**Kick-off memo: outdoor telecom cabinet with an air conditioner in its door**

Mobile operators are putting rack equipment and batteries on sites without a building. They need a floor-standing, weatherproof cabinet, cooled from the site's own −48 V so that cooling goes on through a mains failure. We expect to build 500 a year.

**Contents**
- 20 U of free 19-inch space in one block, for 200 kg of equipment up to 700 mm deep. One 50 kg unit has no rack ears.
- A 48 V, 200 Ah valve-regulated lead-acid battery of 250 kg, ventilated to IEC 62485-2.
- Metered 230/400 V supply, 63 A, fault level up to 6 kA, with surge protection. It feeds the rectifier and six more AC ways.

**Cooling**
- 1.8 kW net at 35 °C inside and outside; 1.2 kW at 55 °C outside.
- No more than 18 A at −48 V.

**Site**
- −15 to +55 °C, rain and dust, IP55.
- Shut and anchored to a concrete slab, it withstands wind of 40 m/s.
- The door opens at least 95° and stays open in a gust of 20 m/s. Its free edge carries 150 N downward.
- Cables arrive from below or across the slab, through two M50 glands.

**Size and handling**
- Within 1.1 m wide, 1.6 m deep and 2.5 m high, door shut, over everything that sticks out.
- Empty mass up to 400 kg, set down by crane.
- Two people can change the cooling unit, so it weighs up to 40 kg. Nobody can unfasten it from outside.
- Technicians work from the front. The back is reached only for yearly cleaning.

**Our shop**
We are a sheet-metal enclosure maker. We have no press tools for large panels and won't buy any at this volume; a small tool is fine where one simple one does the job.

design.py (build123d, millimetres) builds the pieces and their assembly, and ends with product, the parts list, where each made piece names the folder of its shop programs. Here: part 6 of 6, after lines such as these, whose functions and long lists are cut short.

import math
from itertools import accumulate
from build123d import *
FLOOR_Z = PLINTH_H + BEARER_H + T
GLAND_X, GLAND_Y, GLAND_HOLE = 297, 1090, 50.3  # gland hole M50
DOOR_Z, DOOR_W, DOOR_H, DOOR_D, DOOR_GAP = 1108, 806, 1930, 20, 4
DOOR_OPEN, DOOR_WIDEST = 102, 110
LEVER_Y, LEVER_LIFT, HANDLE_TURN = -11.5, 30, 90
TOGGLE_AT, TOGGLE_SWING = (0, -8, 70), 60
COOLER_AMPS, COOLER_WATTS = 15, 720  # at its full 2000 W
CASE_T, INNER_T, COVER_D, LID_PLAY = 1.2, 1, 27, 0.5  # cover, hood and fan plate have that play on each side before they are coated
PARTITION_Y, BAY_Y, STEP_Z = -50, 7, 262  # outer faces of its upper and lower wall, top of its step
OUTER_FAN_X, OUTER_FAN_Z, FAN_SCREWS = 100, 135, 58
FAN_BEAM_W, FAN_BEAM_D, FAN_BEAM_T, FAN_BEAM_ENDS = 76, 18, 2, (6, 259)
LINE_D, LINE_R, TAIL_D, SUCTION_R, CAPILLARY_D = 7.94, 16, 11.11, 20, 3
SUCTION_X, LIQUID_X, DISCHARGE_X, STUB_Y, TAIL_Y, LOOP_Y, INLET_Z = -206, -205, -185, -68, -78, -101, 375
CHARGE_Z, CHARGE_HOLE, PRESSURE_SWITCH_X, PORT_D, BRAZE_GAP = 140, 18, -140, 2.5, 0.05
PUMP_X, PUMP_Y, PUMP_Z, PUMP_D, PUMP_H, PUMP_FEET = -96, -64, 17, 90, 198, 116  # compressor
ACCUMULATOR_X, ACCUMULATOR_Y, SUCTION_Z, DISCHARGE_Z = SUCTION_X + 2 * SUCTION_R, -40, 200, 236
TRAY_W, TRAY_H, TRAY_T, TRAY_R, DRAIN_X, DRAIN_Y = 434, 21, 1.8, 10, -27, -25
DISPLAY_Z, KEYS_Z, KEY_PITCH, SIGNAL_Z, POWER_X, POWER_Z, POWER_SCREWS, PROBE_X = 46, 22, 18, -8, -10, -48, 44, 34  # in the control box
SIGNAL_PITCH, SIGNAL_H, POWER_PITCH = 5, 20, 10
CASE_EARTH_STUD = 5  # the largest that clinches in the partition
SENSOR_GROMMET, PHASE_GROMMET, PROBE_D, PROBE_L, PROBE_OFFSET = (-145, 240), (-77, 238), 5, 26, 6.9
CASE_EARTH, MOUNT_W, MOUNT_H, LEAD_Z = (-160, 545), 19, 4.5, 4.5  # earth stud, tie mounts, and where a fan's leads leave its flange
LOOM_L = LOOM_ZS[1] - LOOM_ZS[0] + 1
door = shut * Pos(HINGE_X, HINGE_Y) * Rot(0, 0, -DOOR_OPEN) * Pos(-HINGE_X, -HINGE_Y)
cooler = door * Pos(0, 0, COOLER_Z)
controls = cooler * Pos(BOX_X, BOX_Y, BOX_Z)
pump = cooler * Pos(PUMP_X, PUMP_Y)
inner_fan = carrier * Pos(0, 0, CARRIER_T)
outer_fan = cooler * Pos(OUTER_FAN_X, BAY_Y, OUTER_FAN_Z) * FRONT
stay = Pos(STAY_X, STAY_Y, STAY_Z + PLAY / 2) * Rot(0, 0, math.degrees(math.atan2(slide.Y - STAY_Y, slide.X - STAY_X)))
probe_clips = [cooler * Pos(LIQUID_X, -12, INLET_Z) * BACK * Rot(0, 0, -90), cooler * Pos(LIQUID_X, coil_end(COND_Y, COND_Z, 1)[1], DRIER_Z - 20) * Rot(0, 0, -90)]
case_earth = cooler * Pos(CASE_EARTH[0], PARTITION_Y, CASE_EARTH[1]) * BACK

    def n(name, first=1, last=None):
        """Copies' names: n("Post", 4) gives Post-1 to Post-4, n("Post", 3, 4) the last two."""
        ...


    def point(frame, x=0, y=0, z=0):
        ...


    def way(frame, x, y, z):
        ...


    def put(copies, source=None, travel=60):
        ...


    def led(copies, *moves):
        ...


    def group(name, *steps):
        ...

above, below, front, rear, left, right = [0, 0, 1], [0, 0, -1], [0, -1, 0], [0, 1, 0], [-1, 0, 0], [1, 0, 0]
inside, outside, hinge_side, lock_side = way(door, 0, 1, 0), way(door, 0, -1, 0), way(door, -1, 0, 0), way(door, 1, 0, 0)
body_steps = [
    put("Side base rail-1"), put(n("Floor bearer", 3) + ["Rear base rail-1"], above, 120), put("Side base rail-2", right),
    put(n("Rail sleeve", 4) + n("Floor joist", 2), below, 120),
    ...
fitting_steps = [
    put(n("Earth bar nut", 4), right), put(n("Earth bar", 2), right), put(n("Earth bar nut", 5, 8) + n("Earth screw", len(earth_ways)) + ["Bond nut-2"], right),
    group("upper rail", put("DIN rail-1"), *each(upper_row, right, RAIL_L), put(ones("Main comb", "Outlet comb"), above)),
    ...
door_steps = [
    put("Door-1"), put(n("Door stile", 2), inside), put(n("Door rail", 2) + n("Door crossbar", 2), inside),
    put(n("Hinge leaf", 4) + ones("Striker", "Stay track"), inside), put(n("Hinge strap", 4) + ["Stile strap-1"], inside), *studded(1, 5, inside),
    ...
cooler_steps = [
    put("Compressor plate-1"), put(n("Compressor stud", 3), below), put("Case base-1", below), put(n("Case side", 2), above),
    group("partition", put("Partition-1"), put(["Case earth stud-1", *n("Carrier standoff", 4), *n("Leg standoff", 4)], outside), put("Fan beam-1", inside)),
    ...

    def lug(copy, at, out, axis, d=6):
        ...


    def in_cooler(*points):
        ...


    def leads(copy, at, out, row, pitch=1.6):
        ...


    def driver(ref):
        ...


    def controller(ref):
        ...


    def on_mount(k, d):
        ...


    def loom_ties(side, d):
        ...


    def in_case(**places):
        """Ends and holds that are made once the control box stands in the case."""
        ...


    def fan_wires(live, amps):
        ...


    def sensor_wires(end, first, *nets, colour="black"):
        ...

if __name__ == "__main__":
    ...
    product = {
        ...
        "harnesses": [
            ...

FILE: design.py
            {"name": "Driver supply", "after": "Terminal screw-1",  # it is clamped in the terminal's back on the bench
             "ends": {"inlet": {"on": "Power terminal-1", "by": "ferrule", "at": point(controls, POWER_X, -14, POWER_Z), "out": outside, "row": lock_side, "pitch": POWER_PITCH},
                      **in_case(earth=lug("Case earth stud-1", point(case_earth, 0, 0, INNER_T), lock_side, inside, CASE_EARTH_STUD), board=driver("J1"))},
             "holds": in_case(**loom_ties(1, 8), wall=on_mount(10, 7.4)),
             "runs": [["inlet", 125, *in_cooler((-112, -22, 555), (-112, -38, 524)), "wall", 145, *in_cooler((-178, -20, 520), (-186, 26, 508)), "upper"],
                      {"via": ["upper", LOOM_L, "lower"], "cover": "sleeve"}, ["lower", 130, *in_cooler((-184, 39, 275), (-170, 24, 236)), "board"],
                      ["inlet", 135, *in_cooler((-95, -25, 565), (-100, -42, 548)), "earth"]],
             "wires": [["-48V cooler>SUPPLY", "inlet.1", "board.2", "2.5 mm2 blue", COOLER_AMPS], ["0V>+48V", "inlet.2", "board.1", "2.5 mm2 brown", COOLER_AMPS],
                       ["PE", "inlet.3", "earth.1", "2.5 mm2 green-yellow", 0]]},
            {"name": "Board link", "after": "Leg screw-1", "ends": {"driver": driver("J5"), "controller": controller("J1")},
             "holds": {**loom_ties(-1, 3.6), "bay": on_mount(8, 3.6), "side": on_mount(6, 3.6)},
             "runs": [["driver", 80, *in_cooler((-196, 34, 178)), "bay", 120, *in_cooler((-204, 39, 258), (-200, 39, 284)), "lower", LOOM_L, "upper", 115, *in_cooler((-204, 32, 505)), "side", 150,
                       *in_cooler((-195, -14, 615), (-160, -22, 626)), "controller"]],
             "wires": [[net, f"driver.{pin}", f"controller.{pin}", wire, amps] for pin, (net, wire, amps) in
                       enumerate((("+48V", "AWG22 red", 2.3), ("LINK>GND", "AWG22 black", 2.3), ("TX>RX", "AWG24 green", 0.01), ("RX>TX", "AWG24 white", 0.01)), 1)]},
            {"name": "Compressor phases", "after": "Driver screw-1",
             "ends": {"motor": leads("Compressor-1", point(pump, 19, 16, PUMP_Z + PUMP_H + 9), inside, hinge_side, 3.2), "board": driver("J2")},
             "runs": [["motor", 125, *in_cooler(*[(PHASE_GROMMET[0], y, PHASE_GROMMET[1]) for y in (-8, 14)], (-83, 33, 228)), "board"]],
             "wires": [[net, f"motor.{pin}", f"board.{pin}", f"1.5 mm2 silicone {colour}", 16.5] for pin, (net, colour) in enumerate(zip("UVW", ("red", "white", "black")), 1)]},
            {"name": "Outer fan", "after": "Driver screw-1",
             "ends": {"fan": leads("Outer fan motor-1", point(outer_fan, 0, 0, 3), inside, above, 1), "board": {**driver("J4"), "fitted_in_place": True}},
             "holds": {"near": on_mount(3, 3.6), "far": on_mount(4, 3.6)},
             "runs": [["fan", 110, point(outer_fan, -10, 0, -24), point(outer_fan, -FAN_BEAM_W / 2, 0, -27), "near", 46, "far", 55, *in_cooler((-46, 34, OUTER_FAN_Z)), "board"]], "wires": fan_wires("FAN", 1.6)},
            {"name": "Inner fan", "after": "Leg screw-1",
             "ends": {"fan": leads("Inner fan motor-1", point(inner_fan, -36, 0, LEAD_Z), hinge_side, above), "board": controller("J2")}, "holds": {"near": on_mount(1, 3.6)},
             "runs": [["fan", 78.5, "near", 130, *in_cooler((-45, -36, 615), (-70, -25, 640)), "board"]], "wires": fan_wires("GND", 2.1)},
            {"name": "Outer sensors", "after": "Driver screw-1",
             "ends": {"switch": leads("Pressure switch-1", point(cooler, PRESSURE_SWITCH_X, LOOP_Y, DISCHARGE_Z + 55), above, lock_side, 4),
                      "probe": leads("Pipe probe-2", point(probe_clips[1], PROBE_OFFSET, 0, -PROBE_L / 2), below, lock_side, 1), "board": {**driver("J3"), "fitted_in_place": True}},
             "holds": {"pipe": {"tie": "Liquid pipe-1", "at": point(probe_clips[1], LINE_D / 2 + 1, 0, -60), "along": above}, "wall": on_mount(5, 2.4), "step": on_mount(9, 2.4)},
             "runs": [["probe", 48, "pipe", 150, *in_cooler((-214, -100, 360), (-205, -72, 345), (-174, -57, 315)), "wall"], ["switch", 80, *in_cooler((-148, -85, 312)), "wall"],
                      ["wall", 62, *in_cooler((-160, -54, 256)), "step", 120, *in_cooler(*[(SENSOR_GROMMET[0], y, SENSOR_GROMMET[1]) for y in (-6, 16)], (-143, 36, 210)), "board"]],
             "wires": sensor_wires("switch", 1, "PRESSURE", "PRESSURE_OK", colour="blue") + sensor_wires("probe", 3, "CONDENSER", "PROBES")},
            {"name": "Coil probe", "after": "Leg screw-1",
             "ends": {"probe": leads("Pipe probe-1", point(probe_clips[0], PROBE_OFFSET, 0, -PROBE_L / 2), outside, lock_side, 1), "board": controller("J4")},
             "holds": {"wall": on_mount(2, 2), "side": on_mount(7, 2)},
             "runs": [["probe", 90, *in_cooler((-200, -40, 398)), "wall", 115, *in_cooler((-200, -34, 510)), "side", 150, *in_cooler((-190, -28, 635)), "board"]],
             "wires": sensor_wires("probe", 1, "COIL", "PROBES")},
            {"name": "Air probe", "after": "Air probe-1",
             "ends": {"probe": leads("Air probe-1", point(controls, PROBE_X, -PROBE_L / 2, POWER_Z), outside, lock_side, 1), "board": controller("J3")},
             "runs": [["probe", 80, *in_cooler((-66, -12, 598)), "board"]], "wires": sensor_wires("probe", 1, "AIR", "PROBES")},
        ],
        "stands": False, "mounted": n("Plinth side", 2),
        # Nuts and screws that take a lug are tightened only with their harness
        "order": [
            *body_steps, *fitting_steps,
            group("door", *door_steps), put("@door", front, 80), led(n("Hinge screw", 8), [0, 20, 0], [200, 0, 0], [0, -1000, 0]),
            group("stay", put("Stay link-1"), put(n("Stay pin", 2), above)), led("@stay", [0, 0, 20], [200, 0, 0], [0, -1000, 0]),
            put("Stay clip-1", right, 40), put("Stay clip-2", way(stay, 0, 1, 0), 40),
            group("cooler", *cooler_steps), put("@cooler", outside, 100), put(n("Cooler washer", 10), inside), put(n("Cooler bolt", 10), inside),
            led("Accessory bag-1", [0, 0, 30], [0, -1600, 0]),
        ],
        "show": [
            {"move": {f"{name} breaker": TOGGLE_SWING for name in ("main", "rectifier", "battery")}, "seconds": 0.4},
            {"move": {"cooler breaker": TOGGLE_SWING, "lamp breaker": TOGGLE_SWING, "handle lift": LEVER_LIFT}, "seconds": 0.4},
            {"light": True, "seconds": 0.3},
            {"move": {"inner fan": 1080, "handle turn": HANDLE_TURN}, "seconds": 1.2, "steady": True},
            {"move": {"door": DOOR_OPEN}, "seconds": 2},
            {"light": False, "seconds": 0.3},
            {"move": {"handle turn": 0}, "seconds": 0.6},
            {"move": {"handle lift": 0}, "seconds": 0.4},
            {"move": {"inner fan": 2160, "outer fan": 900, "compressor": 1440}, "seconds": 1.2, "steady": True},
        ],
        "spec": {
            "grams": 345000,
            "volts": 48, "amps": COOLER_AMPS, "watts": COOLER_WATTS, "ka": 6, "ip": 55,
            "mates": [["DIN rail-1", "DIN rail"], ["DC breaker-1", "DIN foot"], ["Comb bar-1", "comb"], ["Floor-1", "gland hole M50", [GLAND_X, GLAND_Y, FLOOR_Z], above],
                      ["Breaker panel-1", "rack 19"]],
            "loads": [{"on": "Door-1", "newtons": 200, "way": below, "at": point(door, DOOR_W / 2, DOOR_D / 2)}, {"in": "Discharge pipe-1", "bar": 27}],
            "flows": [
                {"of": "R134a", "bar": 15, "in": point(pump, 0, STUB_Y - PUMP_Y - 5, DISCHARGE_Z), "out": point(cooler, ACCUMULATOR_X, STUB_Y - 5, SUCTION_Z), "bore": 1.5},
                {"of": "water", "bar": 0, "in": point(cooler, DRAIN_X, DRAIN_Y, STEP_Z - 3), "out": point(cooler, DRAIN_X, DRAIN_Y, 5), "bore": 6},
            ],
        },
    }
